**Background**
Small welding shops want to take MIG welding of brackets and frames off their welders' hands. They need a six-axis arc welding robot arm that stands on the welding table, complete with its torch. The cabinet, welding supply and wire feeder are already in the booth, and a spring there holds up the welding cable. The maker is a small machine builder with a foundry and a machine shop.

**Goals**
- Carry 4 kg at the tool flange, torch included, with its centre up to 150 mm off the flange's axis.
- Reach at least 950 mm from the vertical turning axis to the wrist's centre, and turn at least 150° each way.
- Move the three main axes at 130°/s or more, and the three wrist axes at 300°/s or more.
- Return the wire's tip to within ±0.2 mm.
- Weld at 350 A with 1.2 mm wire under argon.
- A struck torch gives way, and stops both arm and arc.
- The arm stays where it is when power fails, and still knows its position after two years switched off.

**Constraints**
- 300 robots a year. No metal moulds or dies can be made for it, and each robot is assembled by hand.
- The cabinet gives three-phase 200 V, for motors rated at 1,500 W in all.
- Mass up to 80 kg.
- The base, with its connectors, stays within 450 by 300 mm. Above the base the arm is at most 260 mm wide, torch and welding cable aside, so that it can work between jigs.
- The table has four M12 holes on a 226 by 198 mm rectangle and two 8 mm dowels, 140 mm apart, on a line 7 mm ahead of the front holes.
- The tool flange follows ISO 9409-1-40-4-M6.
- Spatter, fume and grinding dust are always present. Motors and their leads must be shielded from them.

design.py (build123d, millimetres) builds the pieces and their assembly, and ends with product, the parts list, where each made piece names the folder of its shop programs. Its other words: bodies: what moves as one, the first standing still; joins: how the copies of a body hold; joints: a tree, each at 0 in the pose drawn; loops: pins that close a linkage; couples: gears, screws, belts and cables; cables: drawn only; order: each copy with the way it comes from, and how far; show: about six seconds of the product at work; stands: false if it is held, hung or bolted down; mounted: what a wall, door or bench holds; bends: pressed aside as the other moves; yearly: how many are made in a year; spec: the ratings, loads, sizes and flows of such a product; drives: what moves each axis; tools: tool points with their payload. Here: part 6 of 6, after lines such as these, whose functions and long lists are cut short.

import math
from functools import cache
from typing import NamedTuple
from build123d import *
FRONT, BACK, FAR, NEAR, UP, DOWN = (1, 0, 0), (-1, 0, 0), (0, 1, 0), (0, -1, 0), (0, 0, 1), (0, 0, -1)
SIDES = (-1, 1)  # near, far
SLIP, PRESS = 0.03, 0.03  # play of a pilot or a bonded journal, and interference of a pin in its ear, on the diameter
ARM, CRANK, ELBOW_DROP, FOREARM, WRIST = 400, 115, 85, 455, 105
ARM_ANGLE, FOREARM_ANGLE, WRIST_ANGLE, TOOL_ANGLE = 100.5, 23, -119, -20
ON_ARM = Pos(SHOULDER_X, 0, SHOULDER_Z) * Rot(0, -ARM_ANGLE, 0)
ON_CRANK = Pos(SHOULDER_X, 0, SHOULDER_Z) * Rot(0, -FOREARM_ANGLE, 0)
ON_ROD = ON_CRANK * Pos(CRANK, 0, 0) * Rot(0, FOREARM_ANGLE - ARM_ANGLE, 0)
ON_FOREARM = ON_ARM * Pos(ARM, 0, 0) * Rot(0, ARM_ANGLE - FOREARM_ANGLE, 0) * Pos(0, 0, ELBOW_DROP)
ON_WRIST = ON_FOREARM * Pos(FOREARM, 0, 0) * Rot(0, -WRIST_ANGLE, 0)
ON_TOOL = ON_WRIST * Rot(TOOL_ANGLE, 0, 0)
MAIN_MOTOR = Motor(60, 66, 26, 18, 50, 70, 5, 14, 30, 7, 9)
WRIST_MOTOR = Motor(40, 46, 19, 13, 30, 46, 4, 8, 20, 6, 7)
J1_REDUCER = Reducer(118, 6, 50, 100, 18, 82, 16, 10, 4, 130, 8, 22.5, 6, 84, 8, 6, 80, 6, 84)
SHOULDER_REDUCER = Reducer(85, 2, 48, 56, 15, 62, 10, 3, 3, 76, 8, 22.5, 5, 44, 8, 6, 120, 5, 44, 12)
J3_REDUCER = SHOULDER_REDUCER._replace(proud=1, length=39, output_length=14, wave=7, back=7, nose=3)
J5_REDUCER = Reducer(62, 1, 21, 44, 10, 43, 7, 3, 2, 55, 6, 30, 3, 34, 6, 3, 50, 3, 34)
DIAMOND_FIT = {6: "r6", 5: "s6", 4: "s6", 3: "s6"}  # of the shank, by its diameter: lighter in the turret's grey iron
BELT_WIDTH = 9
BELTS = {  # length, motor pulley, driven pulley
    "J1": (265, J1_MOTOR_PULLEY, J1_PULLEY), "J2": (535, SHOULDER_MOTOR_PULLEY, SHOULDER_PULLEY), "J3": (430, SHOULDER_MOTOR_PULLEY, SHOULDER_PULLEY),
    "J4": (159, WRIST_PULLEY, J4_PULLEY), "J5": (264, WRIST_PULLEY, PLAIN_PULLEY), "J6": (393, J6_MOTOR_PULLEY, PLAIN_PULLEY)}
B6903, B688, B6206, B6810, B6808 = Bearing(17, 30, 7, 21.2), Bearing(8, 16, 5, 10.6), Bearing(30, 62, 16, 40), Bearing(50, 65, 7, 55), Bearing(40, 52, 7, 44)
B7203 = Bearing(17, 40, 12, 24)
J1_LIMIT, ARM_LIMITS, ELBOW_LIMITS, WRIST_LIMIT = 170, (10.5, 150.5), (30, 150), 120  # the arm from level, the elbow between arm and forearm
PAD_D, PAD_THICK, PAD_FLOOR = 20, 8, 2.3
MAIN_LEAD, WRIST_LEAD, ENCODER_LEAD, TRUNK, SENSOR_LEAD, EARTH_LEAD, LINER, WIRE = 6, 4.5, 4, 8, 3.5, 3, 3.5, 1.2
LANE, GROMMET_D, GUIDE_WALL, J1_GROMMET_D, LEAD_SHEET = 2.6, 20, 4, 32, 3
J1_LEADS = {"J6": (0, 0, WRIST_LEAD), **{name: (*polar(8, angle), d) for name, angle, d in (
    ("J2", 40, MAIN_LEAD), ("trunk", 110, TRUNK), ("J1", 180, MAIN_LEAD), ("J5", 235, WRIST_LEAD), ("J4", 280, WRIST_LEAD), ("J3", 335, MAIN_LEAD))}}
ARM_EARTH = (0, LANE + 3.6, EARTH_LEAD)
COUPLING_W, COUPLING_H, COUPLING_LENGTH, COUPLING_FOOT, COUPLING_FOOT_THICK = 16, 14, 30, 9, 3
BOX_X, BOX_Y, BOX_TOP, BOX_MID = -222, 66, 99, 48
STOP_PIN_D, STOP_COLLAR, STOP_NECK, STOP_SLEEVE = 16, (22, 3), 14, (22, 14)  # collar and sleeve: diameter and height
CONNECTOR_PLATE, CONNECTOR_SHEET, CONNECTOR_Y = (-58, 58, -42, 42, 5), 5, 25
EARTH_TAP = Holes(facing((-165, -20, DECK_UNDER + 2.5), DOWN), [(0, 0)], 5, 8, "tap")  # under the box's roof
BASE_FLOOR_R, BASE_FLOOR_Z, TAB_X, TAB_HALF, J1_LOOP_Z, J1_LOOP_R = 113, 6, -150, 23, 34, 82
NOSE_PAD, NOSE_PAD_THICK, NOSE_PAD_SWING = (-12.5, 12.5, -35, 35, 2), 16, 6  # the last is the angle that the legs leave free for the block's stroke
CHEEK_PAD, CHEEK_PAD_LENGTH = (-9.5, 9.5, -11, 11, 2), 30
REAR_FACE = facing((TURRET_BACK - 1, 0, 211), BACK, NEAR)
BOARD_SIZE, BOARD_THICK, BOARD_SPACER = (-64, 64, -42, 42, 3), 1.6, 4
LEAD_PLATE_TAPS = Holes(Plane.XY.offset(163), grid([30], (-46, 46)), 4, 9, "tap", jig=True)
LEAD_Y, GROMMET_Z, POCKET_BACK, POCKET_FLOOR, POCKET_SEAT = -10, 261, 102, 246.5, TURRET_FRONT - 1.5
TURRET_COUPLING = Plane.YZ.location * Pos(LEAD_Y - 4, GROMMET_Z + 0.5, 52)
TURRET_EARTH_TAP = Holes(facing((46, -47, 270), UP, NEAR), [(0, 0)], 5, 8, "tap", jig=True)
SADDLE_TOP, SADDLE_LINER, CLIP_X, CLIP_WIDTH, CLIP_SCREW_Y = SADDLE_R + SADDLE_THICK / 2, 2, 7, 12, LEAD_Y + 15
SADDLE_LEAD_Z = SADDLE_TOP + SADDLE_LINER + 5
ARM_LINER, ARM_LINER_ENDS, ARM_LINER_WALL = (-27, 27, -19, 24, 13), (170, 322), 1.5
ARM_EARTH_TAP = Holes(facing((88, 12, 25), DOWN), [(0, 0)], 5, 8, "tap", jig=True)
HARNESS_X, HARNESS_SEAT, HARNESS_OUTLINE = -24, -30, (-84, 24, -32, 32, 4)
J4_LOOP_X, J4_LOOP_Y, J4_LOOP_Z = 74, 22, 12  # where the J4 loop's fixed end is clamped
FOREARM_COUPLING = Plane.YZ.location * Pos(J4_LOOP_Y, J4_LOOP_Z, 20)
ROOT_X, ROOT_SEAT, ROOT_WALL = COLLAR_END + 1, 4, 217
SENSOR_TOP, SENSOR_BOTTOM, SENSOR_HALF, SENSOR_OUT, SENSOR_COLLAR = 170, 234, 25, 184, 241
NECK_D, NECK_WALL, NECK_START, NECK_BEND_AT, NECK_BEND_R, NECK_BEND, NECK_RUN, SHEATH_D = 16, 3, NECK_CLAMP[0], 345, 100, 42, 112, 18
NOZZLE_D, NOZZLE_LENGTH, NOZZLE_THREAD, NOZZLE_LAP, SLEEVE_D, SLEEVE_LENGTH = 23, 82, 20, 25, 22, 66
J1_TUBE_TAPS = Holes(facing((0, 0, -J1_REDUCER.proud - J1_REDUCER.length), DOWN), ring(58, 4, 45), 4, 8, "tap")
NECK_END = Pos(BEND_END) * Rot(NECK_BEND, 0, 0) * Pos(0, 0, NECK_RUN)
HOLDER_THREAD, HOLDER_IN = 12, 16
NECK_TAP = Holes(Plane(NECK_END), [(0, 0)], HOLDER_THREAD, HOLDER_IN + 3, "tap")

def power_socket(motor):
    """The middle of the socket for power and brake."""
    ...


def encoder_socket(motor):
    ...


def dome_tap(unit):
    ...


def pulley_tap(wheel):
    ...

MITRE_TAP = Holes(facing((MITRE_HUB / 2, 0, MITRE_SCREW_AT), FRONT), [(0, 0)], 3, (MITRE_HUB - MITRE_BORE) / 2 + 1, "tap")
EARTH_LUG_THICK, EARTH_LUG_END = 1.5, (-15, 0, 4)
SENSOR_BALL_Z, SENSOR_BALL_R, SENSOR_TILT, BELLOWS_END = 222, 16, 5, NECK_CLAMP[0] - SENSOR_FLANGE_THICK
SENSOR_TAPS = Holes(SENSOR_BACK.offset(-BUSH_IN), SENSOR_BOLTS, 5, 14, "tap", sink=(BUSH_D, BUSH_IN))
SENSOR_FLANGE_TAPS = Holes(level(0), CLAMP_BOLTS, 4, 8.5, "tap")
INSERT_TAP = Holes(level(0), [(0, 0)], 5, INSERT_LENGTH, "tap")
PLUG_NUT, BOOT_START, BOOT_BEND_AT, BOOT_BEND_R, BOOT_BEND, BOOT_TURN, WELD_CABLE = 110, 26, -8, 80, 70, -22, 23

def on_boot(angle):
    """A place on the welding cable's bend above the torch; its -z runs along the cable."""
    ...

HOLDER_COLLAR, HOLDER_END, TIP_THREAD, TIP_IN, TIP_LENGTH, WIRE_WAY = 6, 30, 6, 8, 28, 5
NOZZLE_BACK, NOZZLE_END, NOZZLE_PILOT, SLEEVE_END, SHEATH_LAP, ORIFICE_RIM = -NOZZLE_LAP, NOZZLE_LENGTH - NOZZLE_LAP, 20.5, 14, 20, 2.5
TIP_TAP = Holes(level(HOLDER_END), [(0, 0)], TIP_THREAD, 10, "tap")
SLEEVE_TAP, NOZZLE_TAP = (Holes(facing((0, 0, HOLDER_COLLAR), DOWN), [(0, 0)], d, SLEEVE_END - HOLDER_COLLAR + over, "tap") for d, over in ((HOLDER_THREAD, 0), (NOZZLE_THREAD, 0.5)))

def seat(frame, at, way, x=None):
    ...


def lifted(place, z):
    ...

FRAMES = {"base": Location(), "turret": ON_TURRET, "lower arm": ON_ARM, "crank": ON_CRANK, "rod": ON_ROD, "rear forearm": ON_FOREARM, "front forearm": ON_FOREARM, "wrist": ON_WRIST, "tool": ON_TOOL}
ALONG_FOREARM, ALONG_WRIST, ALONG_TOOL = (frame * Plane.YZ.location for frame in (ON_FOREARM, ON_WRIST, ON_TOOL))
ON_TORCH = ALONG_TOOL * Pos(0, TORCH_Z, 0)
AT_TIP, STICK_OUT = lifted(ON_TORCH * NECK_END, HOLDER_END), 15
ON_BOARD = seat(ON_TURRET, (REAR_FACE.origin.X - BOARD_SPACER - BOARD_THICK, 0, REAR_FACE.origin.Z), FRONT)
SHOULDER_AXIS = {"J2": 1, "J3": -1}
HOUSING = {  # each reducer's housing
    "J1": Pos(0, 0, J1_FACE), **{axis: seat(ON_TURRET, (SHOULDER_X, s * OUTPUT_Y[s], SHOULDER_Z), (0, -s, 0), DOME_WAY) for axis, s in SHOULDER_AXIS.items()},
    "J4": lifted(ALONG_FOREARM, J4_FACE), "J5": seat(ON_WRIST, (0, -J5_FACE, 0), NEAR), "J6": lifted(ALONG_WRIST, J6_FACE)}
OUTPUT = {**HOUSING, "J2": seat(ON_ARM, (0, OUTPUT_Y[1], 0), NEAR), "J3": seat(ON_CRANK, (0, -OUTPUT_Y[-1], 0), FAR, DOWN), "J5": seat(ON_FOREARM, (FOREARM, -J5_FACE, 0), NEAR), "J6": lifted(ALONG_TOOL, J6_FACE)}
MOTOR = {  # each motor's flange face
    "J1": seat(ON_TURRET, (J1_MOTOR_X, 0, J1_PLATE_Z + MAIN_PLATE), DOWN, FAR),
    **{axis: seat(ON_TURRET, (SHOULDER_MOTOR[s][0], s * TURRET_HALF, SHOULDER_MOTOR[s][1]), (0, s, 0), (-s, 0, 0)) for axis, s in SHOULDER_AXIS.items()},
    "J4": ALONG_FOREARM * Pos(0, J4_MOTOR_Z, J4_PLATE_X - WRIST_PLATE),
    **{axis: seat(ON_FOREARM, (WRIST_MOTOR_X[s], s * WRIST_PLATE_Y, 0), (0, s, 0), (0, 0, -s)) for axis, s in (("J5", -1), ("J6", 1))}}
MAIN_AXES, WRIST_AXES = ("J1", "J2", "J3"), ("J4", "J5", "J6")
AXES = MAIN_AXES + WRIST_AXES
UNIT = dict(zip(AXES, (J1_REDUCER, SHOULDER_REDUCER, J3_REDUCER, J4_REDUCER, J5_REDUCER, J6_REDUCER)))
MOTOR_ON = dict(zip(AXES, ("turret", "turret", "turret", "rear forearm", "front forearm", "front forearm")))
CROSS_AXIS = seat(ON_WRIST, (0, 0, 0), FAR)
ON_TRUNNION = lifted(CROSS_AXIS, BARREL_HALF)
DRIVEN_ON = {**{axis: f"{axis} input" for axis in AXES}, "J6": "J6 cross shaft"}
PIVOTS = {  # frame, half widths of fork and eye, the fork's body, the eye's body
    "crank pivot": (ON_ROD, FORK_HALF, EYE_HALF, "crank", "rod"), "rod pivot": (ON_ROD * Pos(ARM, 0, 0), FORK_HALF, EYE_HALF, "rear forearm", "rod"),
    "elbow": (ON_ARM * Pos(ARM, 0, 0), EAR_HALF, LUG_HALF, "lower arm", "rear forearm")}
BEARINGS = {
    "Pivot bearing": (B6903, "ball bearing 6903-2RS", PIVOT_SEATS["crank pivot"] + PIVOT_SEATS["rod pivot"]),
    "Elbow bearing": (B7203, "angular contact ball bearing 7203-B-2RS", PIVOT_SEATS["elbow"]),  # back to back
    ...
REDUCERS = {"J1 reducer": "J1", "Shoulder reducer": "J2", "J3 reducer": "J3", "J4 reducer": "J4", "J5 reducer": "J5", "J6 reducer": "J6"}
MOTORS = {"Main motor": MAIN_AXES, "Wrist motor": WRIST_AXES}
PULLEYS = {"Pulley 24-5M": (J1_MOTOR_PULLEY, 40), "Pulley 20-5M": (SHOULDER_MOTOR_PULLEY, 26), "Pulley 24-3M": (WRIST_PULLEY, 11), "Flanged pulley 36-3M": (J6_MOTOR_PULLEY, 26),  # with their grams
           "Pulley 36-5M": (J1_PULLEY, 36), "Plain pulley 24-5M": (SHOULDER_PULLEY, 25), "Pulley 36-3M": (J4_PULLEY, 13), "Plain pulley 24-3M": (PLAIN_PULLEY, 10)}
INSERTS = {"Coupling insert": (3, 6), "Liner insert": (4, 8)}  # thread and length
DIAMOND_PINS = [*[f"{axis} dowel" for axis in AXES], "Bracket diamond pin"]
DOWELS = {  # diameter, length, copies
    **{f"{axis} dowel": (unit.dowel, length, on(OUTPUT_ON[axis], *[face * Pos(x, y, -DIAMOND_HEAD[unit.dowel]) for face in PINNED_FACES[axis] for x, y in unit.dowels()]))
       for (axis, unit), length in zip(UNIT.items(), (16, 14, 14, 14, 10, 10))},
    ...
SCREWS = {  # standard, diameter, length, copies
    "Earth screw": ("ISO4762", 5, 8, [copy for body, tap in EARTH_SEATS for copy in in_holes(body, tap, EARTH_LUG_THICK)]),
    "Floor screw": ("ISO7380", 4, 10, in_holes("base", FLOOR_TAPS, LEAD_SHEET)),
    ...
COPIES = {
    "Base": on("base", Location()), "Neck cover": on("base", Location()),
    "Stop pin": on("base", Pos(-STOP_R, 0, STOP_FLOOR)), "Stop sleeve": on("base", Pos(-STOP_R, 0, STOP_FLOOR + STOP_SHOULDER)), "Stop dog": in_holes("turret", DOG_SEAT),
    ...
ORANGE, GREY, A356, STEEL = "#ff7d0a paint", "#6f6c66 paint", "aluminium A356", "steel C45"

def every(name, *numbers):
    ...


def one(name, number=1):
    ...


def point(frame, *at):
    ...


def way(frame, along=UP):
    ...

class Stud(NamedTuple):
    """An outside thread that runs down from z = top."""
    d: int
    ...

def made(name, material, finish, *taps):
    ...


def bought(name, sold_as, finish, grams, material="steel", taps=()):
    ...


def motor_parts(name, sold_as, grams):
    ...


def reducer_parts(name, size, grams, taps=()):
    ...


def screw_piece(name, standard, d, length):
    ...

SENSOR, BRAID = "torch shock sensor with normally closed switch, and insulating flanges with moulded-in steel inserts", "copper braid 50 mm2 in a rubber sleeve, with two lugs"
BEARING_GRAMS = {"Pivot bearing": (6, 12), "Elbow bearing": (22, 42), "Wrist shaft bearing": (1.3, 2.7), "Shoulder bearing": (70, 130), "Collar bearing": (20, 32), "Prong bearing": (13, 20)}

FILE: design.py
PIECES = {key: piece for group in (
    made("Base", "cast iron", GREY), made("Turret", "cast iron", ORANGE), made("Crank", "ductile iron", ORANGE),
    made("Neck cover", "steel DC01", GREY), made("Connector plate", "mild steel S235", GREY), made("J1 cable tube", "PA12", "white plastic"),
    *[made(name, "PA12", "black plastic") for name in ("Lead pocket", "Saddle liner", "Arm liner", "Harness plate")],
    made("Stop pin", "structural steel S355", "blackened steel"), bought("Stop sleeve", f"urethane sleeve {STOP_NECK} x {STOP_SLEEVE[0]} x {STOP_SLEEVE[1]}, 95 Shore A", "black rubber", 4, "TPU"),
    *[made(name, A356, ORANGE) for name in ("Near side cover", "Far side cover", "Rear cover", "Lower arm", "Rod", "Rear forearm", "Tail cover", "Front forearm", "Near forearm cover", "Far forearm cover", "Wrist body")],
    made("Top panel", "steel DC01", "#5a544e paint"), made("Forearm hood", "aluminium 5052-H32", ORANGE), made("Wrist nose", "aluminium 6061-T6", ORANGE),
    *[made(name, "mild steel S235", "zinc steel") for name in ("J1 motor plate", "Shoulder motor plate", "J4 motor plate", "Wrist motor plate", "Base floor", "J1 lead plate")],
    *[made(name, STEEL, "blackened steel") for name in ("Pin sleeve", "Rod spacer", "Elbow spacer", "J4 shaft", "J5 hub", "Wrist trunnion")],
    *[made(name, "alloy steel 42CrMo4", "blackened steel") for name in ("Stop dog", "Crank shaft", "Rod pin", "Elbow pin", "J5 input shaft", "J6 cross shaft", "J6 input shaft")],
    *[made(name, "aluminium 6061-T6", "black paint") for name in ("Rod cap", "Elbow cap")], made("J4 cable tube", "acetal (POM)", "black plastic"),
    made("Battery board", "FR4", "green plastic"), made("Tool flange", "stainless steel 303", "stainless steel"), made("Tool mount", "aluminium 6061-T6", "aluminium"), made("Torch bracket", A356, "#5c5650 paint"),
    *[made(name, "phenolic laminate", "#2e2a2c plastic") for name in ("Sensor insulator", "Sensor bush")], made("Cable clamp", "brass C360", "nickel"), made("Neck clamp", "brass C360", "nickel"),
    made("Torch neck", "copper", "copper", NECK_TAP), bought("Neck sheath", "glass-fibre sleeve, silicone coated, 16 mm, 260 C", "#34343c rubber", 12, "silicone"),
    bought("Tip holder", "tip holder for a 350 A MIG torch, M12 to M6", "brass", 32, "brass", [Stud(HOLDER_THREAD, HOLDER_IN), Stud(HOLDER_THREAD, SLEEVE_END - HOLDER_COLLAR - 0.2, SLEEVE_END - 0.2), TIP_TAP]),
    bought("Neck sleeve", "nozzle insulator for a 350 A MIG torch, silicone-bonded mica with brass threads, 500 C", "#2e2a2c plastic", 34, "mica", [SLEEVE_TAP, Stud(NOZZLE_THREAD, SLEEVE_END - HOLDER_COLLAR + 1, SLEEVE_END)]),
    bought("Gas orifice", "ceramic gas orifice for a 350 A MIG torch", "white plastic", 4, "ceramic"), bought("Gas nozzle", "gas nozzle for a 350 A MIG torch, conical, 13 mm", "copper", 76, "copper", [NOZZLE_TAP]),
    motor_parts("Main motor", "AC servo motor 400 W 200 V 2.8 A, 60 mm, with 24 V brake and absolute encoder", (950, 350, 420, 80)),
    motor_parts("Wrist motor", "AC servo motor 100 W 200 V 0.9 A, 40 mm, with 24 V brake and absolute encoder", (310, 90, 150, 40)),
    reducer_parts("J1 reducer", "32 hollow", (2400, 1080, 700, 8), [J1_TUBE_TAPS]), reducer_parts("Shoulder reducer", "25 high torque", (1150, 430, 300, 3), [dome_tap(SHOULDER_REDUCER)]),
    reducer_parts("J3 reducer", "25 flat", (860, 300, 200, 3), [dome_tap(J3_REDUCER)]), reducer_parts("J4 reducer", "17 flat, hollow", (380, 125, 140, 1)), reducer_parts("J5 reducer", "17 flat", (250, 110, 70, 1)), reducer_parts("J6 reducer", "14 flat", (190, 75, 40, 1)),
    *[bought(name, f"timing pulley HTD {wheel.pitch}M, {wheel.teeth} teeth, {'flanged' if wheel.flanged else 'plain'}, bore {wheel.bore}", "aluminium", grams, "aluminium", [pulley_tap(wheel)]) for name, (wheel, grams) in PULLEYS.items()],
    *[bought(f"{axis} belt", f"timing belt HTD {length}-{wheel.pitch}M-{BELT_WIDTH}", "black rubber", round(length * wheel.pitch / 120), "rubber CR") for axis, (length, wheel, _) in BELTS.items()],
    *[bought(f"{name} {part} ring", sold_as, "steel", grams, "bearing steel 100Cr6") for name, (_, sold_as, _) in BEARINGS.items() for part, grams in zip(("inner", "outer"), BEARING_GRAMS[name])],
    bought("Mitre gear", "mitre gear, module 1, 20 teeth, hardened", "blackened steel", 18, taps=[MITRE_TAP]),
    *[bought(name, f"ground shim ring {its.d - 5} x {its.d}, from a set graded 0.2 to 0.8 in steps of 0.01", "steel", 1) for name, its in (("Rod shim", B6903), ("Elbow shim", B7203))],
    bought("Crank key", "parallel key DIN 6885 A 8 x 7 x 40", "steel", 16), {name: {"bought": f"ISO2338 {d}x{length}"} for name, (d, length, _) in DOWELS.items() if name not in DIAMOND_PINS},
    *[bought(name, f"diamond locating pin {d} x {length}, hardened and ground, shank {DIAMOND_FIT[d]}, head {d - SLIP:g}", "steel", round(d * d * length / 180, 1)) for name, (d, length, _) in DOWELS.items() if name in DIAMOND_PINS],
    bought("Collar seal", "radial shaft seal DIN 3760 A 50 x 65 x 8", "black rubber", 16, "rubber NBR"),
    bought("Arm pad", f"urethane buffer {PAD_D} x {PAD_THICK} with steel insert", "black rubber", 4, "TPU"),
    bought("Nose pad", f"urethane buffer block {2 * NOSE_PAD[1]:g} x {2 * NOSE_PAD[3]} x {NOSE_PAD_THICK} with steel insert, 80 Shore A", "black rubber", 40, "TPU"),
    bought("Cheek pad", f"urethane buffer block {2 * CHEEK_PAD[1]:g} x {2 * CHEEK_PAD[3]} x {CHEEK_PAD_LENGTH} with steel insert, 95 Shore A", "#e08a30 rubber", 18, "TPU"),
    bought("Blanking plug", "blanking plug for a 38 mm hole", "#3c3e40 rubber", 6, "rubber EPDM"), bought("Fork plug", "blanking plug for a 44 mm hole", "black rubber", 8, "rubber EPDM"),
    *[bought(name, f"split {leads}-lead grommet with strain relief, for a {hole} mm hole in a {wall} mm wall", "black rubber", round(hole ** 2 / 120), "rubber NBR") for name, leads, hole, wall in (
        ("J1 grommet", "seven", J1_GROMMET_D, LEAD_SHEET), ("Grommet", "seven", GROMMET_D, GUIDE_WALL), ("Elbow grommet", "six", GROMMET_D, GUIDE_WALL), ("Loop grommet", "four", GROMMET_D, GUIDE_WALL))],
    bought("Root grommet", f"split four-lead grommet with strain relief, for a {GROMMET_D} mm hole", "black rubber", 4, "rubber NBR"),
    bought("Saddle clip", "rubber-lined cable clamp DIN 3016-1, 13 x 12, for M4", "zinc steel", 5),
    {name: {"bought": f"INSERT M{d}x{length}"} for name, (d, length) in INSERTS.items()},
    *[bought(name, f"keyed plug and socket with mounting foot, {poles} poles, 250 V 3 A", "white plastic", poles / 2, "PA6") for name, poles in (("Turret coupling", 18), ("Forearm coupling", 24))],
    bought("Base connector", "keyed connector, size 6B, 24 poles and earth, 250 V 10 A, with locking lever and cable clamp", "#a9adb0 paint", 160, "aluminium"),
    bought("Earth lug", "ring terminal M5 with locking teeth, for 2.5 mm2", "tin", 2, "copper"),
    bought("Battery", "lithium cell ER14505 3.6 V 2.6 Ah in its holder", "#7a3fa0 plastic", 24, "PP"), bought("Board spacer", "nylon spacer 3.2 x 6 x 4", "white plastic", 0.1, "PA6"),
    bought("Shock sensor", SENSOR, "#b8b2a4 paint", 620, "aluminium", [SENSOR_TAPS]), bought("Sensor shaft", SENSOR, "aluminium", 75, "aluminium"), bought("Sensor flange", SENSOR, "#2e2a2c plastic", 20, "PPS-GF40", [SENSOR_FLANGE_TAPS]),
    bought("Cable flange", SENSOR, "#2e2a2c plastic", 32, "PPS-GF40"), bought("Flange insert", SENSOR, "steel", 1.8, taps=[INSERT_TAP]),
    bought("Sensor bellows", SENSOR, "#3a3638 rubber", 20, "rubber CR"), bought("Sensor O-ring", SENSOR, "black rubber", 0.1, "rubber FKM"),
    bought("Power lead", BRAID, "#687276 rubber", 94, "rubber CR"), bought("Power lug", BRAID, "tin", 8, "copper"),
    bought("Cable plug", "MIG torch cable 350 A, plug and boot", "copper", 130, "brass"), bought("Cable boot", "MIG torch cable 350 A, plug and boot", "#3a3c3e rubber", 320, "rubber CR"),
    bought("Contact tip", "contact tip M6 x 28 for 1.2 mm wire", "copper", 9, "copper", [Stud(TIP_THREAD, TIP_IN)]),
    *[screw_piece(name, *row[:3]) for name, row in SCREWS.items()],
) for key, piece in group.items()}

BODIES = {"base": []}
for name, places in COPIES.items():
    for k, (body, _) in enumerate(places):
        BODIES.setdefault(body, []).append(one(name, k + 1))


def motor(axis, *parts):
    name, axes = next((name, axes) for name, axes in MOTORS.items() if axis in axes)
    return [one(f"{name} {part}", axes.index(axis) + 1) for part in parts or ("stator", "rotor", "brake", "encoder")]


def reducer(axis, *parts):
    name = next(name for name, its in REDUCERS.items() if its == axis)
    return [one(f"{name} {part}") for part in parts or ("housing", "flexspline", "wave generator", "seal")]


def bearing(name, *numbers):
    return every(f"{name} inner ring", *numbers) + every(f"{name} outer ring", *numbers)


def carried(body, names):
    """The copies of these pieces on a body."""
    return [copy for copy in BODIES[body] if copy.rpartition("-")[0] in names]


def hinge(name, fixed, moving, frame, along=UP, **more):
    return {"name": name, "type": "hinge", "on": fixed, "moves": moving, "at": point(frame, 0, 0, 0), "axis": way(frame, along), **more}


# Ranges are counted from the pose drawn. J3 is the angle between lower arm and forearm, which crank and rod set and the parallelogram limits.
# Where two axes together would bring crank or torch against the turret, the controller stops short.
ELBOW_ANGLE = ARM_ANGLE - FOREARM_ANGLE
JOINTS = [
    hinge("J1", "base", "turret", OUTPUT["J1"], range=[-J1_LIMIT, J1_LIMIT]),
    hinge("J2", "turret", "lower arm", ON_ARM, FAR, range=[ARM_ANGLE - limit for limit in ARM_LIMITS[::-1]], after={"J3": -45}),
    hinge("J3", "lower arm", "rear forearm", PIVOTS["elbow"][0], FAR, range=[limit - ELBOW_ANGLE for limit in ELBOW_LIMITS], after={"J5": WRIST_ANGLE}),
    hinge("crank", "turret", "crank", ON_CRANK, FAR),
    hinge("crank pivot", "crank", "rod", ON_ROD, FAR),
    hinge("J4", "rear forearm", "front forearm", OUTPUT["J4"], range=[-180, 180]),
    hinge("J5", "front forearm", "wrist", ON_WRIST, FAR, range=[WRIST_ANGLE - WRIST_LIMIT, WRIST_ANGLE + WRIST_LIMIT], after={"J6": 90 - TOOL_ANGLE}),
    hinge("J6", "wrist", "tool", OUTPUT["J6"], range=[-360 - TOOL_ANGLE, 360 - TOOL_ANGLE], after={"J5": WRIST_ANGLE}),
    {**hinge("sensor", "tool", "torch", lifted(ON_TORCH, SENSOR_BALL_Z), holds_by=["Shock sensor-1", "Sensor shaft-1"]), "type": "ball",
     "range": {move: [-SENSOR_TILT, SENSOR_TILT] for move in ("tilt", "lean", "turn")}},
    *[hinge(f"{axis} input", "wrist" if axis == "J6" else MOTOR_ON[axis], f"{axis} input", HOUSING[axis], (0, 0, -1 if axis in ("J2", "J5") else 1)) for axis in AXES],
    hinge("J6 cross shaft", "wrist", "J6 cross shaft", ON_TRUNNION),
    *[hinge(f"{axis} rotor", MOTOR_ON[axis], f"{axis} rotor", MOTOR[axis], (0, 0, -1 if axis in ("J1", "J3", "J5") else 1)) for axis in AXES]]
# With its flexspline on the motor's link, a reducer gives one turn more than its ratio.
# The J6 motor also makes two thirds of a turn for each turn of J5, which its couple leaves out
INPUT_TURNS = {**{axis: -UNIT[axis].ratio for axis in AXES}, "J1": -J1_REDUCER.ratio - 1, "J5": J5_REDUCER.ratio + 1}
COUPLES = [
    *[{"follows": f"{axis} input", "drive": "crank" if axis == "J3" else axis, "ratio": INPUT_TURNS[axis], "between": reducer(axis, "wave generator", "housing" if axis in ("J1", "J5") else "flexspline"), "unit": True} for axis in AXES],
    {"follows": "J6 cross shaft", "drive": "J6 input", "ratio": -1, "between": every("Mitre gear")},
    *[{"follows": f"{axis} rotor", "drive": DRIVEN_ON[axis], "between": carried(f"{axis} rotor", PULLEYS) + carried(DRIVEN_ON[axis], PULLEYS), "belt": one(f"{axis} belt")} for axis in AXES]]
# Rated and peak torques are the lesser of motor x ratio x 0.75 and the gear set's own limits (average and peak); the motors run to 5000 rpm.
# The J3 motor sets the crank against the turret, so it turns with J2 when the elbow's angle is held.
DRIVES = [{"joint": axis, "by": motor(axis, "stator", "rotor"), "rated": rated, "peak": peak, "speed": speed, "brake": True, **{"J3": {"with": "J2"}, "J6": {"with": "J5"}}.get(axis, {})}
          for axis, rated, peak, speed in zip(AXES, (115, 137, 75, 18, 12, 7.7), (340, 217, 117, 23, 23, 16), (150, 160, 170, 340, 340, 520))]

BEARING_SEATS = {  # the copies that hold each outer ring, and each inner ring that is pressed on
    "Pivot bearing": (["Rod-1"] * 4, ["Rod pin-1"] * 2 + ["Rod pin-2"] * 2), "Elbow bearing": (["Rear forearm-1"] * 2, ["Elbow pin-1"] * 2), "Shoulder bearing": (["Lower arm-1"], []),
    "Collar bearing": (["Rear forearm-1"], ["J4 shaft-1"]), "Prong bearing": (["Front forearm-1"], []), "Wrist shaft bearing": (["J5 hub-1"] * 2 + ["Wrist trunnion-1"] * 2 + ["Wrist nose-1"] * 2, [])}
FORKS = ["Crank-1", "Rear forearm-1", "Lower arm-1"]

DOWEL_SEATS = {"J1 dowel": "Turret-1", "J2 dowel": "Lower arm-1", "J3 dowel": "Crank shaft-1", "J4 dowel": "J4 shaft-1", "J5 dowel": "J5 hub-1", "J6 dowel": "Tool flange-1",
               "Tool dowel": "Tool flange-1", "Bracket dowel": "Tool mount-1", "Bracket diamond pin": "Tool mount-1", "Clamp dowel": "Neck clamp-1", "Foot dowel": "Cable clamp-1", "Neck key": "Neck clamp-1"}
BONDED_JOURNALS = ["J5 input shaft"] * 2 + ["J6 cross shaft"] * 2 + ["J6 input shaft"] * 2  # with retaining compound, which leaves the small bearings their play
GROMMET_SEATS = {"J1 grommet-1": "Base floor-1", "J1 grommet-2": "J1 lead plate-1", "Grommet-1": "Lead pocket-1", "Elbow grommet-1": "Harness plate-1", "Elbow grommet-2": "Arm liner-1",
                 "Loop grommet-1": "Harness plate-1", "Root grommet-1": "Front forearm-1"}
JOINS = [
    *[[ring, one(journal), "glue"] for ring, journal in zip(every("Wrist shaft bearing inner ring"), BONDED_JOURNALS)],
    *[[one(f"{name} {part} ring", k + 1), holder, "press"] for name, both in BEARING_SEATS.items() for part, holders in zip(("outer", "inner"), both) for k, holder in enumerate(holders)],
    *[[cap, FORKS[k // 2], "press"] for k, cap in enumerate(every("Rod cap") + every("Elbow cap"))],
    *[[pin, fork, "press"] for pins in (every("Rod pin") + every("Elbow pin"), every("Pin sleeve")) for pin, fork in zip(pins, FORKS)],
    *[[pin, holder, "press"] for name, holder in DOWEL_SEATS.items() for pin in every(name)],
    *[[plug, "Base-1", "press"] for plug in every("Blanking plug")],
    ["Stop pin-1", "Base-1", "press"], ["Stop sleeve-1", "Stop pin-1", "press"], ["Stop dog-1", "Turret-1", "press"],
    ["Fork plug-1", "Front forearm-1", "press"], ["Collar seal-1", "Rear forearm-1", "press"],
    *[[split, wall, "press"] for split, wall in GROMMET_SEATS.items()],
    *[[insert, guide, "press"] for insert, guide in zip(every("Coupling insert") + every("Liner insert"), 2 * ["Lead pocket-1"] + 2 * ["Harness plate-1"] + 2 * ["Arm liner-1"])],
    *[[cell, "Battery board-1", "solder"] for cell in every("Battery")],
    ["Crank-1", "Crank shaft-1", "clamp"], ["Cable clamp-1", "Cable plug-1", "clamp"], ["Neck clamp-1", "Torch neck-1", "clamp"]]


def put(names, frame=None, along=UP, travel=0):
    names = [names] if isinstance(names, str) else names
    return [{"put": names, "from": way(frame, along), "travel": travel} if frame else {"put": names}]


def fit(name, *numbers, along=UP, travel=30):
    """Copies that each come along their own z."""
    return [step for k in numbers or range(1, len(COPIES[name]) + 1) for step in put(one(name, k), COPIES[name][k - 1][1], along, travel)]


def drive(name, *numbers):
    """Screws, a step for those that stand side by side."""
    steps = {}
    for k in numbers or range(1, len(COPIES[name]) + 1):
        place = COPIES[name][k - 1][1]
        steps.setdefault(tuple(round(v, 3) + 0 for v in way(place)), (place, []))[1].append(one(name, k))
    return [step for place, names in steps.values() for step in put(names, place, UP, SCREWS[name][2] + 20)]


def group(name, *steps):
    return [{"group": name, "steps": [step for some in steps for step in some]}]


def drive_set_screws(body):
    return [step for name, (standard, _, _, places) in SCREWS.items() if standard == "ISO4026" for k, (on_body, _) in enumerate(places) if on_body == body and k < 5 for step in drive(name, k + 1)]


def pulley_on(body, frame, along=UP):
    return put(carried(body, PULLEYS), frame, along, 40) + drive_set_screws(body)


def motor_group(axis, plate):
    k = AXES.index(axis) % 3
    return group(f"{axis} motor", put(motor(axis)), put(plate, MOTOR[axis], UP, 40), drive("Main motor screw" if axis in MAIN_AXES else "Wrist motor screw", *range(4 * k + 1, 4 * k + 5)), pulley_on(f"{axis} rotor", MOTOR[axis]))


def belt_on(axis):
    return [{"put": [one(f"{axis} belt")], "in_place": "wound"}]


def pin_up(pivot, pin, caps):
    k, frame = list(PIVOTS).index(pivot) + 1, PIVOTS[pivot][0]
    return put(one("Pin sleeve", k), frame, FAR, 30) + put(pin, frame, NEAR, 90) + drive("Pin screw", k) + [step for cap, s in zip(caps, SIDES) for step in put(cap, frame, (0, s, 0), 20)]


def press_pair(name, first, frame, *between):
    return put(bearing(name, first), frame, DOWN, 30) + [step for copy in between for step in put(copy, frame, UP, 60)] + put(bearing(name, first + 1), frame, UP, 30)


WORLD = Location()
ORDER = [step for steps in (
    group("base", put("Base-1"), fit("Earth lug", 1), drive("Earth screw", 1),
          group("floor", put("Base floor-1"), fit("J1 grommet", 1)), put("@floor", WORLD, DOWN, 70), drive("Floor screw")), put("@base"), fit("Blanking plug"),
    group("J1 gear", put(reducer("J1")), pulley_on("J1 input", WORLD), put("J1 cable tube-1", WORLD, DOWN, 100), drive("J1 tube screw")),
    put("@J1 gear", WORLD, UP, 80), drive("J1 housing screw"), put("Neck cover-1", WORLD, UP, 80), drive("Neck screw"), fit("Stop pin", travel=80), fit("Stop sleeve"),
    group("turret", put("Turret-1"), fit("J1 dowel", along=DOWN), fit("Stop dog"), drive("Dog set screw"), fit("Nose pad"), fit("Cheek pad"), drive("Pad screw", 3, 4, 5, 6), fit("Earth lug", 2, travel=50), drive("Earth screw", 2)), put("@turret", WORLD, UP, 70), drive("J1 output screw"),
    motor_group("J1", "J1 motor plate-1"), [{"put": ["@J1 motor"], "path": [[0, 0, 6], [6, 0, 0], [0, 0, 180]]}], belt_on("J1"), drive("Main plate screw", 1, 2, 3, 4),
    group("lead plate", put("J1 lead plate-1"), fit("J1 grommet", 2)), [{"put": ["@lead plate"], "path": [[0, 0, 10], [44, 0, 0], [0, 0, 140]]}], drive("Lead plate screw"),
    group("pocket", put("Lead pocket-1"), fit("Coupling insert", 1, 2), fit("Grommet", travel=70)), put("@pocket", WORLD, FRONT, 240), drive("Pocket screw"),
    group("lower arm", put("Lower arm-1"), fit("Arm pad", 1, 2), drive("Pad screw", 1, 2), fit("Earth lug", 3, travel=80), drive("Earth screw", 3), put("Saddle liner-1", ON_ARM, UP, 30), fit("Saddle clip"), drive("Saddle screw"),
          group("liner", put("Arm liner-1"), fit("Liner insert"), fit("Elbow grommet", 2, travel=170)), put("@liner", ON_ARM, FRONT, 310), drive("Liner screw")),
    put("@lower arm", ON_ARM, FRONT, 130),
    fit("J2 dowel", along=DOWN, travel=50),  # through the far cheek, against an anvil that reaches the leg through the near cheek and the empty bearing seat
    group("J2 gear", put(reducer("J2")), pulley_on("J2 input", HOUSING["J2"], DOWN)),
    put("@J2 gear", WORLD, FAR, 70), drive("J2 housing screw"), drive("J2 output screw"),
    put(bearing("Shoulder bearing"), WORLD, NEAR, 70),  # by its outer ring, through the near cheek, with a prop between the legs
    group("crank", put("Crank-1"), put("Crank key-1", WORLD, NEAR, 50)), put("@crank", ON_CRANK, FRONT, 120),
    group("J3 gear", put(reducer("J3")), pulley_on("J3 input", HOUSING["J3"], DOWN),
          group("crank shaft", put("Crank shaft-1"), fit("J3 dowel", along=DOWN)), put("@crank shaft", OUTPUT["J3"], UP, 20), drive("J3 output screw")),
    put("@J3 gear", WORLD, NEAR, 130), drive("J3 housing screw"), drive("Crank set screw"), drive("Crank clamp screw"),
    *[motor_group(axis, one("Shoulder motor plate", k)) + put(f"@{axis} motor", MOTOR[axis], UP, 140) + belt_on(axis) + drive("Main plate screw", *range(4 * k + 1, 4 * k + 5)) for k, axis in enumerate(SHOULDER_AXIS, 1)],
    group("rear forearm", put("Rear forearm-1"), press_pair("Elbow bearing", 1, seat(ON_FOREARM, (0, 0, 0), FAR), "Elbow spacer-1", "Elbow shim-1"),
          motor_group("J4", "J4 motor plate-1"), put("@J4 motor", ON_FOREARM, UP, 110),
          group("J4 gear", put(reducer("J4")), pulley_on("J4 input", HOUSING["J4"], DOWN)), put("@J4 gear", HOUSING["J4"], UP, 100), drive("J4 housing screw"), belt_on("J4"), drive("J4 plate screw"),
          group("J4 shaft", put("J4 shaft-1"), fit("J4 dowel", along=DOWN), put("J4 cable tube-1", OUTPUT["J4"], UP, 100), put(bearing("Collar bearing"), OUTPUT["J4"], UP, 30)), put("@J4 shaft", OUTPUT["J4"], UP, 100), put("Collar seal-1", OUTPUT["J4"], UP, 20)),
    put("@rear forearm", ON_FOREARM, UP, 90), pin_up("elbow", "Elbow pin-1", every("Elbow cap")),
    group("rod", put("Rod-1"), *[press_pair("Pivot bearing", 2 * k - 1, seat(ON_ROD, (0, 0, 0), FAR), one("Rod spacer", k), one("Rod shim", k)) for k in (1, 2)]), put("@rod", ON_ROD, DOWN, 90),
    pin_up("crank pivot", "Rod pin-1", every("Rod cap", 1, 2)), pin_up("rod pivot", "Rod pin-2", every("Rod cap", 3, 4)),
    group("front forearm", put("Front forearm-1"), put(bearing("Prong bearing"), ON_FOREARM, FAR, 20)), put("@front forearm", ON_FOREARM, FRONT, 30), drive("J4 output screw"), fit("Root grommet", travel=300), fit("Fork plug", travel=120),
    group("wrist", put("Wrist body-1"), put(reducer("J5"), HOUSING["J5"], UP, 40), drive("J5 housing screw"), drive("Grease plug"),
          group("nose", put("Wrist nose-1"), press_pair("Wrist shaft bearing", 5, ALONG_WRIST), put("J6 input shaft-1", ALONG_WRIST, DOWN, 80), put("Mitre gear-2", ALONG_WRIST, DOWN, 30), drive("Wrist set screw", 7)),
          put("@nose", ALONG_WRIST, UP, 50), drive("Nose screw"), put(reducer("J6"), ALONG_WRIST, UP, 30), drive("J6 housing screw"), drive("Wave generator screw", 2),
          group("flange", put("Tool flange-1"), fit("J6 dowel", along=DOWN), fit("Tool dowel")), put("@flange", ALONG_WRIST, UP, 20), drive("J6 output screw")),
    put("@wrist", ON_FOREARM, FRONT, 130),
    group("J5 input", put("J5 hub-1"), press_pair("Wrist shaft bearing", 1, OUTPUT["J5"]), put("J5 input shaft-1", OUTPUT["J5"], DOWN, 50), fit("J5 dowel", along=DOWN)),
    put("@J5 input", OUTPUT["J5"], UP, 50), drive("J5 output screw"), drive("J5 hub screw"), pulley_on("J5 input", OUTPUT["J5"]), drive("Wave generator screw", 1),
    group("trunnion", put("Wrist trunnion-1"), press_pair("Wrist shaft bearing", 3, CROSS_AXIS), put("J6 cross shaft-1", CROSS_AXIS, DOWN, 60), put("Mitre gear-1", CROSS_AXIS, DOWN, 30), drive("Wrist set screw", 6)),
    put("@trunnion", CROSS_AXIS, UP, 60), drive("Trunnion screw"), pulley_on("J6 cross shaft", CROSS_AXIS),
    *[motor_group(axis, one("Wrist motor plate", k + 1)) + put(f"@{axis} motor", MOTOR[axis], UP, 100) + belt_on(axis) + drive("Wrist plate screw", *range(4 * k + 1, 4 * k + 5)) for k, axis in enumerate(("J5", "J6"))],
    group("connectors", put("Connector plate-1"), fit("Base connector"), drive("Connector screw")), put("@connectors", WORLD, BACK, 30), drive("Connector plate screw"),
    put(every("Board spacer"), WORLD, BACK, 30), group("board", put("Battery board-1"), fit("Battery")), put("@board", WORLD, BACK, 40), drive("Board screw"),
    group("harness", put("Harness plate-1"), fit("Coupling insert", 3, 4), fit("Elbow grommet", 1), fit("Loop grommet")), put("@harness", ON_FOREARM, UP, 80), drive("Harness screw"),
    put("Turret coupling-1", WORLD, UP, 60), put("Forearm coupling-1", ON_FOREARM, UP, 60), fit("Coupling screw", travel=70),
    fit("Rear cover"), drive("Rear cover screw"), fit("Top panel", travel=90), drive("Top panel screw"),
    put("Near side cover-1", WORLD, NEAR, 50), put("Far side cover-1", WORLD, FAR, 50), drive("Side cover screw"), drive("Dome screw"),
    put("Forearm hood-1", ON_FOREARM, UP, 90), drive("Hood screw"), fit("Tail cover"), drive("Tail cover screw"),
    put("Near forearm cover-1", ON_FOREARM, NEAR, 30), put("Far forearm cover-1", ON_FOREARM, FAR, 30), drive("Forearm cover screw"),
    group("mount", put("Tool mount-1"), fit("Bracket dowel", along=DOWN), fit("Bracket diamond pin", along=DOWN), drive("Mount clip screw")),
    put("@mount", ALONG_TOOL, UP, 30), drive("Mount screw"), fit("Torch bracket"), drive("Bracket screw"), fit("Sensor bush"), fit("Sensor insulator"),
    put(["Shock sensor-1", "Sensor shaft-1", "Sensor bellows-1", "Sensor flange-1", "Cable flange-1", *every("Flange insert"), *every("Sensor O-ring")], ON_TOOL, UP, 30), drive("Sensor screw"),
    group("cable clamp", put("Cable clamp-1"), fit("Foot dowel", along=DOWN)), put("@cable clamp", ON_TORCH, DOWN, 30), drive("Foot screw"),
    group("neck clamp", put("Neck clamp-1"), fit("Neck key"), fit("Clamp dowel", along=DOWN)), put("@neck clamp", ON_TORCH, UP, 30), drive("Clamp screw"),
    group("neck", put("Torch neck-1"), [{"put": ["Neck sheath-1"], "along": "Torch neck-1"}], fit("Tip holder"), fit("Neck sleeve", travel=110), fit("Gas orifice"), fit("Contact tip"), fit("Gas nozzle", travel=90)),
    put("@neck", ON_TORCH, UP, 80), put(["Cable plug-1", "Cable boot-1"], ON_TORCH, DOWN, 40), put(["Power lead-1", *every("Power lug")], ON_TORCH, BACK, 30), drive("Pinch screw"), drive("Clamp set screw"),
) for step in steps]


def corners_of(legs, radius):
    """Bodies, points and bend radii along legs (body, frame, places ...); a place is (x, y, z), or (x, y, z, radius)."""
    return zip(*[(body, (frame * Pos(*at[:3])).position, at[3] if len(at) > 3 else radius) for body, frame, *places in legs for at in places])


def cable(d, finish, *legs, bend=4.5):
    """A cable along legs, which takes each corner on an arc of its own radius, or of up to bend diameters."""
    bodies, spots, radii = corners_of(legs, bend * d)
    runs = [b - a for a, b in zip(spots, spots[1:])]
    ways = [run.normalized() for run in runs]
    turns = [0, *[math.tan(math.radians(a.get_angle(b)) / 2) for a, b in zip(ways, ways[1:])], 0]
    through = [(bodies[0], spots[0], ways[0])]
    for k in range(1, len(runs)):
        leg = turns[k] * radii[k] * min(1, *[runs[i].length / (turns[i] * radii[i] + turns[i + 1] * radii[i + 1] + 1e-6) for i in (k - 1, k)])
        start, end, halfway = spots[k] - ways[k - 1] * leg, spots[k] + ways[k] * leg, (ways[k - 1] + ways[k]).normalized()
        crown = (start + end) / 2 + (spots[k] - (start + end) / 2) / (1 + math.hypot(1, turns[k]))
        through += [(bodies[k], start, ways[k - 1]), *[(bodies[k], crown, halfway)] * (turns[k] > 0.4), (bodies[k], end, ways[k])]
    through.append((bodies[-1], spots[-1], ways[-1]))
    kept = [here for here, following in zip(through, through[1:]) if (following[1] - here[1]).length > d / 2] + through[-1:]
    return {"d": d, "finish": finish, "through": [[body, list(at), list(along)] for body, at, along in kept]}


def in_bundle(u, v, *legs, width=FAR):
    """The legs of one lead in a bundle that runs from clamp to clamp: u along the bundle's width, v across it. The width ends across the robot."""
    bodies, spots, radii = corners_of(legs, 0)
    ways = [(b - a).normalized() for a, b in zip(spots, spots[1:])]
    widths = [Vector(width)]
    for a, b in zip(ways, ways[1:]):
        widths.append(widths[-1] - (a + b) * (widths[-1].dot(b) / (1 + a.dot(b))))
    roll, places = math.atan2(widths[-1].cross(Vector(FAR)).dot(ways[-1]), widths[-1].Y), []
    for k, spot in enumerate(spots):
        a, b, share = ways[max(k - 1, 0)], ways[min(k, len(ways) - 1)], min(1, max(0, (k - 1) / (len(spots) - 3)))
        wide = widths[max(k - 1, 0)].rotate(Axis((0, 0, 0), a), math.degrees(roll * share))
        out, inward = wide * u + a.cross(wide) * v, b - a * a.dot(b)
        places.append((*(spot + out - a * (out.dot(b) / (1 + a.dot(b)))), radii[k] - out.dot(inward) / (inward.length + 1e-9)))
    return [(body, WORLD, place) for body, place in zip(bodies, places)]


def socket(axis, which, *offset):
    """A place on a motor's socket, in the frame of the link that carries the motor."""
    at = point(FRAMES[MOTOR_ON[axis]].inverse() * MOTOR[axis], *which(MAIN_MOTOR if axis in MAIN_AXES else WRIST_MOTOR))
    return tuple(Vector(at) + Vector(offset))


def through_j1(lead, side, y, z):
    """From a pole of a base connector through the floor's grommet, once round the base, and up the hollow shaft to the turret's grommet."""
    (x0, y0, _), pole = J1_LEADS[lead], (side * CONNECTOR_Y + y, BOX_MID + z)
    return [("base", WORLD, (BOX_X + 8 - CONNECTOR_SHEET, *pole), (BOX_X + 20, *pole), (TAB_X - 20, y0, J1_LOOP_Z - x0)), *in_bundle(y0, -x0, *J1_LOOP)]


def over_j1(lead, z, *places):
    return "turret", WORLD, (*J1_LEADS[lead][:2], z), *places


def on_coupling(place, x, y, *along):
    return [point(place, x, y, z) for z in along]


def to_turret_coupling(lead, x):
    return over_j1(lead, 225, *on_coupling(TURRET_COUPLING, x, 0, -42, 0))


def over_turret_coupling(y, rise=0):
    start, _, z = TURRET_COUPLING.position
    return [(start + x, LEAD_Y + y, z + COUPLING_H / 2 + 3 + rise) for x in (0, COUPLING_LENGTH)]


def over_shoulder(y, lane):
    """Through the pocket's grommet, and in a hanging loop to the clip on the arm's saddle."""
    return [("turret", WORLD, (POCKET_BACK - 8, LEAD_Y + y, GROMMET_Z + lane)), *in_bundle(y, lane, *J2_LOOP)]


def to_forearm(y, lane):
    """Over the shoulder, up the arm to the liner's grommet, and in a slack wave behind the elbow pin to the forearm's grommet."""
    return [*over_shoulder(y, lane), *in_bundle(y, lane, *UP_ARM)[1:-1], *in_bundle(y, lane, *J3_LOOP)]


def to_forearm_coupling(y, lane, x, z):
    return "rear forearm", ON_FOREARM, (HARNESS_X - lane, y, J4_LOOP_Z + z - 8), *on_coupling(FOREARM_COUPLING, x, z, -16, 0)


def through_j4(y, z):
    """From the forearm's coupling through the loop's grommet, round the hood, and along the hollow shaft to the root grommet."""
    return [("rear forearm", ON_FOREARM, *on_coupling(FOREARM_COUPLING, -y, -z, COUPLING_LENGTH)), *in_bundle(y, z, *J4_LOOP, width=NEAR)]


def lug_end(body, tap):
    """Out of an earth lug's barrel."""
    return body, FRAMES[body] * tap.plane.location * Pos(EARTH_LUG_END), (0, 0, 0), (-8, 0, 0)


def from_board(axis):
    y, z = ENCODER_PLUGS[axis]
    return [(BOARD_PLUG_X + x, y, REAR_FACE.origin.Z + z) for x in (0, 30)]


def cable_tie(along):
    """Holds the sensor's lead to the bottom of the welding cable's loop."""
    r, frame = (WELD_CABLE + TIE) / 2, lifted(Plane(TIE_AT, x_dir=Vector(TIE_WAY).cross(Vector(UP)), z_dir=TIE_WAY).location, along)
    band = [(-r, -2), (-r, r), (r + 8, r), (r + 8, -r), (-r, -r), (-r, r), (-r - 6, 2 * r + 2)]
    return cable(TIE, "black plastic", ("rear forearm", frame, *[(x, y, 0) for x, y in band]), bend=r / TIE)


TIE, TIE_AT, TIE_WAY, TIE_PITCH = 2.5, (356, 168, 568), (-110, -17, -5), 12
POWER, SIGNAL, EARTH = "#e07020 rubber", "#2f7d4f rubber", "#9ac520 rubber"
ENCODER_PLUGS, TRUNK_PLUG = {"J1": (42, 34), "J2": (-42, 14), "J3": (42, 14), "J4": (-42, 34), "J5": (42, 24), "J6": (-42, 24)}, (42, -4)  # on the board
# Each axis has a free length of harness between two clamps, which takes all of its motion. None of it reaches a plug
#   J1: 750 mm, twisted 230 degrees a metre. J4: 560 mm, 320 degrees a metre.
#   J2: 200 mm, of which full reach needs 180; it hangs between the cheeks and rolls onto the saddle's liner.
#   J3: 320 mm, of which the folded elbow needs 305; the slack lies in the arm's liner.
J1_LOOP = [("base", WORLD, *[(x, y, J1_LOOP_Z, r) for x, y, r in (
    (TAB_X, 0, 0), (-118, 0, 45), (-50, -J1_LOOP_R, 60), (J1_LOOP_R, -J1_LOOP_R, 80), (J1_LOOP_R, J1_LOOP_R, 80), (-76, J1_LOOP_R, 41), (-76, 0, 41), (0, 0, 34))]), ("turret", WORLD, (0, 0, LEAD_PLATE_TAPS.plane.origin.Z))]
J2_LOOP = [("turret", WORLD, *[(x, LEAD_Y, z, r) for x, z, r in ((POCKET_BACK + GUIDE_WALL, GROMMET_Z, 0), (122, GROMMET_Z, 26), (175, 213, 26), (224, 213, 24))]),
           ("lower arm", ON_ARM, (-7, LEAD_Y, SADDLE_LEAD_Z, 45), (CLIP_X, LEAD_Y, SADDLE_LEAD_Z))]
UP_ARM = [("lower arm", ON_ARM, (CLIP_X, LEAD_Y, SADDLE_LEAD_Z), (26, LEAD_Y, SADDLE_LEAD_Z, 28), (70, LEAD_Y, 10, 28), (140, 0, 0, 60), (ARM_LINER_ENDS[0], 0, 0))]
J3_LOOP = [("lower arm", ON_ARM, (ARM_LINER_ENDS[0], 0, 0), *[(*at, 30) for at in ((188, 0, 0), (220, 20, -14), (252, 14, 22), (284, -30, 4), (334, 18, -12))], (366, 0, -2, 40)),
           ("rear forearm", ON_FOREARM, (HARNESS_X, 0, -ELBOW_DROP + 6, 45), (HARNESS_X, 0, HARNESS_SEAT))]
J4_LOOP = [("rear forearm", ON_FOREARM, (J4_LOOP_X, J4_LOOP_Y, J4_LOOP_Z), (101, J4_LOOP_Y, J4_LOOP_Z, 22), (101, -23, J4_LOOP_Z, 22), (50, -23, J4_LOOP_Z, 80), (-20, -18, 26, 80), (-82, -18, 26, 22), (-82, -18, -19, 22),
            (-46, -18, -19, 40), (10, -18, 0, 60), (90, 0, 0, 60)), ("front forearm", ON_FOREARM, (ROOT_WALL, 0, 0))]
BOARD_PLUG_X = ON_BOARD.position.X + BOARD_THICK + 6
WELD_LOOP = [("front forearm", WORLD, (540, 215, 800)), ("rear forearm", WORLD, (500, 195, 650), (400, 175, 570), (290, 158, 565), (180, 135, 650), (60, 95, 865), (-20, 55, 1010), (-130, -15, 1050)),
             ("base", WORLD, (-260, -120, 995), (-380, -240, 800), (-420, -270, WELD_CABLE / 2), (-640, -270, WELD_CABLE / 2))]

# Supply, all from the controller's cabinet through the two base connectors (near: power, far: signals):
#   200 V three-phase from six servo amplifiers. J1 to J3: 2.8 A rated, 8.5 A peak, 4 x 1.0 mm2; J4 to J6: 0.9 A rated, 2.8 A peak, 4 x 0.3 mm2. 18 poles, which bear 10 A.
#   The amplifiers' breakers and current limits protect these leads. Earth goes to the base's own screw, by each motor lead to that motor's link, and by a lead of its own from turret to lower arm.
#   24 V, 1.8 A from the cabinet's fused supply to the six spring-applied brakes (0.3 A each), on a pair in each motor lead. J1, J2, J3 and the wrist each have their own
#   pole, relay contact and hold-to-release button in the cabinet, so one can be freed while the others hold; the fifth pole is their return.
#   5 V, 0.9 A from the amplifiers, and a serial pair for each encoder, through the trunk to the battery board and on by six keyed plugs.
#   3.6 V from three cells on that board (7.8 Ah) keeps the encoders' count while the cabinet is off: 0.3 mA for 26000 h. They are changed every two years; each has its own resistor and diode.
#   Stop circuit: the cabinet's two-channel safety relay drops the amplifiers, the brakes' 24 V and the arc. The stop buttons and the shock sensor's
#   normally closed switch (24 V, by the thin lead along the welding cable) lie in its loop.
#   Welding current (350 A), wire and gas come from the feeder by the torch cable. The current goes by clamps, braid, neck and holder to the tip. The sensor's two flanges
#   keep it off the sensor, and insulator and bushes part the sensor from the arm. The wire runs in an insulated liner; the gas flows round that, and by holder and orifice into the nozzle.
# Each lead is a set of fine-stranded, torsion-rated ETFE cores under 1.5 mm, loose and greased in a braid. Each loop wears a spatter-proof sleeve
# The harness is three lengths, parted at the board and the two couplings; those in the J1 and J4 tubes are drawn in before their plugs' housings go on.
CABLES = [
    cable(MAIN_LEAD, POWER, *through_j1("J1", -1, 7, 10), over_j1("J1", 179, socket("J1", power_socket, 0, 0, -20), socket("J1", power_socket, 0, 0, -6))),
    cable(MAIN_LEAD, POWER, *through_j1("J2", -1, 7, -10), over_j1("J2", 190, (7.5, 19, 240), socket("J2", power_socket, -8, 0, 0))),
    cable(MAIN_LEAD, POWER, *through_j1("J3", -1, -7, -10), over_j1("J3", 190, (8, -2, 242), (66, -10, 242), socket("J3", power_socket, -20, 0, 0), socket("J3", power_socket, -8, 0, 0))),
    *[cable(WRIST_LEAD, POWER, *through_j1(lead, -1, y, z), to_turret_coupling(lead, x)) for lead, y, z, x in (("J4", -7, 0, -2 * LANE), ("J5", -7, 10, 0), ("J6", 7, 0, 2 * LANE))],
    *[cable(WRIST_LEAD, POWER, ("turret", WORLD, *on_coupling(TURRET_COUPLING, y, 0, COUPLING_LENGTH, COUPLING_LENGTH + 4)), *to_forearm(y, -LANE), end) for y, end in (
        (-2 * LANE, ("rear forearm", ON_FOREARM, (HARNESS_X + LANE, -2 * LANE, -9.5, 14), (20, -10.5, -9.5), (44, -10.5, -10.5), socket("J4", power_socket, -13, -4, 0), socket("J4", power_socket, -6, -4, 0))),
        (0, to_forearm_coupling(0, -LANE, -LANE, -LANE)), (2 * LANE, to_forearm_coupling(2 * LANE, -LANE, LANE, -LANE)))],
    cable(WRIST_LEAD, POWER, *through_j4(-LANE, -LANE), ("front forearm", ON_FOREARM, (240, -LANE, -LANE), (275, 0, -28), socket("J5", power_socket, 0, 0, -28), socket("J5", power_socket, 0, 0, -8))),
    cable(WRIST_LEAD, POWER, *through_j4(LANE, -LANE), ("front forearm", ON_FOREARM, (225, LANE, -LANE), socket("J6", power_socket, -3.5, 3, -LANE))),
    cable(TRUNK, SIGNAL, *through_j1("trunk", 1, 0, 0), over_j1("trunk", 186, (-6, TRUNK_PLUG[0] + 2, REAR_FACE.origin.Z + TRUNK_PLUG[1]), (BOARD_PLUG_X, TRUNK_PLUG[0], REAR_FACE.origin.Z + TRUNK_PLUG[1]))),
    cable(ENCODER_LEAD, SIGNAL, ("turret", WORLD, *from_board("J1"), socket("J1", encoder_socket, 4, 42, 0), socket("J1", encoder_socket, 4, 7, 0))),
    cable(ENCODER_LEAD, SIGNAL, ("turret", WORLD, *from_board("J2"), (-10, -40, 240), socket("J2", encoder_socket, -24, 0, 4), socket("J2", encoder_socket, -7, 0, 4))),
    cable(ENCODER_LEAD, SIGNAL, ("turret", WORLD, *from_board("J3"), (10, 42, 241), (66, 40, 241), socket("J3", encoder_socket, -22, 0, 4), socket("J3", encoder_socket, -7, 0, 4))),
    cable(ENCODER_LEAD, SIGNAL, ("turret", WORLD, *from_board("J4"), (-15, -40, 272), *over_turret_coupling(-2 * LANE)), *to_forearm(-2 * LANE, LANE),
          ("rear forearm", ON_FOREARM, (HARNESS_X - LANE, -2 * LANE, -4), (2, -4, -4), socket("J4", encoder_socket, -17, -4, 2), socket("J4", encoder_socket, -4.5, -4, 2))),
    cable(ENCODER_LEAD, SIGNAL, ("turret", WORLD, *from_board("J5"), (0, 42, 252), *over_turret_coupling(2 * LANE)), *to_forearm(2 * LANE, LANE), to_forearm_coupling(2 * LANE, LANE, LANE, LANE)),
    cable(ENCODER_LEAD, SIGNAL, ("turret", WORLD, *from_board("J6"), (-18, -42, 252), (14, -18, 277), *over_turret_coupling(0)), *to_forearm(0, LANE), to_forearm_coupling(0, LANE, -LANE, LANE)),
    cable(ENCODER_LEAD, SIGNAL, *through_j4(LANE, LANE), ("front forearm", ON_FOREARM, (240, LANE, LANE), (275, 16, 27), socket("J5", encoder_socket, -3, -4, 27), socket("J5", encoder_socket, -3, -4, 7))),
    cable(ENCODER_LEAD, SIGNAL, *through_j4(-LANE, LANE), ("front forearm", ON_FOREARM, (236, -LANE, LANE), socket("J6", encoder_socket, -20, 3, 0), socket("J6", encoder_socket, -5.5, 3, 0))),
    cable(EARTH_LEAD, EARTH, lug_end("base", EARTH_TAP), ("base", WORLD, *[(BOX_X + x, -CONNECTOR_Y - 5, BOX_MID + 17) for x in (16, 8 - CONNECTOR_SHEET)])),
    cable(EARTH_LEAD, EARTH, lug_end("turret", TURRET_EARTH_TAP), ("turret", WORLD, (TURRET_EARTH_TAP.plane.origin.X, LEAD_Y, 277), over_turret_coupling(0, 3.6)[1]), *over_shoulder(*ARM_EARTH[:2]), *in_bundle(*ARM_EARTH[:2], *UP_ARM)[1:2],
          (*lug_end("lower arm", ARM_EARTH_TAP)[:2], (-9, 0, 0), (0, 0, 0))),
    cable(LINER, "blue plastic", ("tool", ON_TORCH, (0, 0, PLUG_NUT)), ("torch", ON_TORCH, (0, 0, NECK_BEND_AT + NECK_BEND_R * math.tan(math.radians(NECK_BEND / 2)))), ("torch", AT_TIP, (0, 0, -TIP_IN)), bend=NECK_BEND_R / LINER),
    cable(WIRE, "copper", ("torch", AT_TIP, (0, 0, -TIP_IN), (0, 0, TIP_LENGTH - TIP_IN + STICK_OUT))),
    cable(WELD_CABLE, "#2c2d30 rubber", ("tool", ON_TORCH * on_boot(BOOT_BEND), (0, 0, 0), (0, 0, -45)), ("tool", WORLD, (577, 190, 1015)), *WELD_LOOP, bend=12),
    cable(SENSOR_LEAD, "#55575a rubber", ("tool", ON_TORCH, (0, 33, SENSOR_TOP), (0, 33, PLUG_NUT), (0, 28, 40), (8, 26, -30)), ("tool", ON_TORCH * on_boot(BOOT_BEND), (0, 20, 0), (0, 14, -45)),
          *[(body, Pos(0, WELD_CABLE / 2 + 6, 0), *places) for body, _, *places in [("tool", WORLD, (577, 190, 1015)), *WELD_LOOP]], bend=80),
    *[cable_tie(s * TIE_PITCH / 2) for s in SIDES]]

product = {
    "name": "Six-axis arc welding robot", "yearly": 300,
    "pieces": PIECES, "bodies": BODIES, "joins": JOINS, "joints": JOINTS, "couples": COUPLES, "drives": DRIVES, "order": ORDER, "cables": CABLES,
    "loops": [{"between": ["rod", "rear forearm"], "at": point(PIVOTS["rod pivot"][0], 0, 0, 0), "axis": list(FAR)}],
    "tools": [{"on": "Tool flange-1", "at": point(ON_TOOL, WRIST, 0, 0), "payload_kg": 4}],
    "bends": [["Sensor bellows-1", "Sensor shaft-1"], ["Sensor bellows-1", "Sensor flange-1"], ["Power lead-1", "Power lug-2"], ["Power lead-1", "Neck clamp-1"]],
    "stands": False, "mounted": ["Base-1"],  # its four M12 bolts and two dowels belong to the table
    "show": [
        {"move": {"J1": -45, "J2": 12, "J3": -22, "J5": -12}, "seconds": 1.2},
        {"move": {"J1": -35, "J2": 38, "J3": -8, "J4": 20, "J5": -40, "J6": 30}, "seconds": 1.3},
        {"move": {"J1": 30, "J2": 38, "J3": -8, "J4": -20, "J5": -40, "J6": -40}, "seconds": 2.4, "steady": True},
        {"move": {"J1": 20, "J2": -12, "J3": 28, "J4": 0, "J5": -125, "J6": 0}, "seconds": 1.3},
        {"move": {"J1": 0, "J2": 0, "J3": 0, "J4": 0, "J5": 0, "J6": 0}, "seconds": 1}],
    "spec": {"grams": 70000, "volts": 200, "watts": 1500, "mates": [["Tool flange-1", "PCD 40"]],
             "flows": [{"of": "argon", "bar": 0.1, "in": point(ON_TORCH, 0, 0, PLUG_NUT + 3), "out": point(ON_TORCH * NECK_END, 0, 0, NOZZLE_END - 3), "bore": 1.5}]},
}
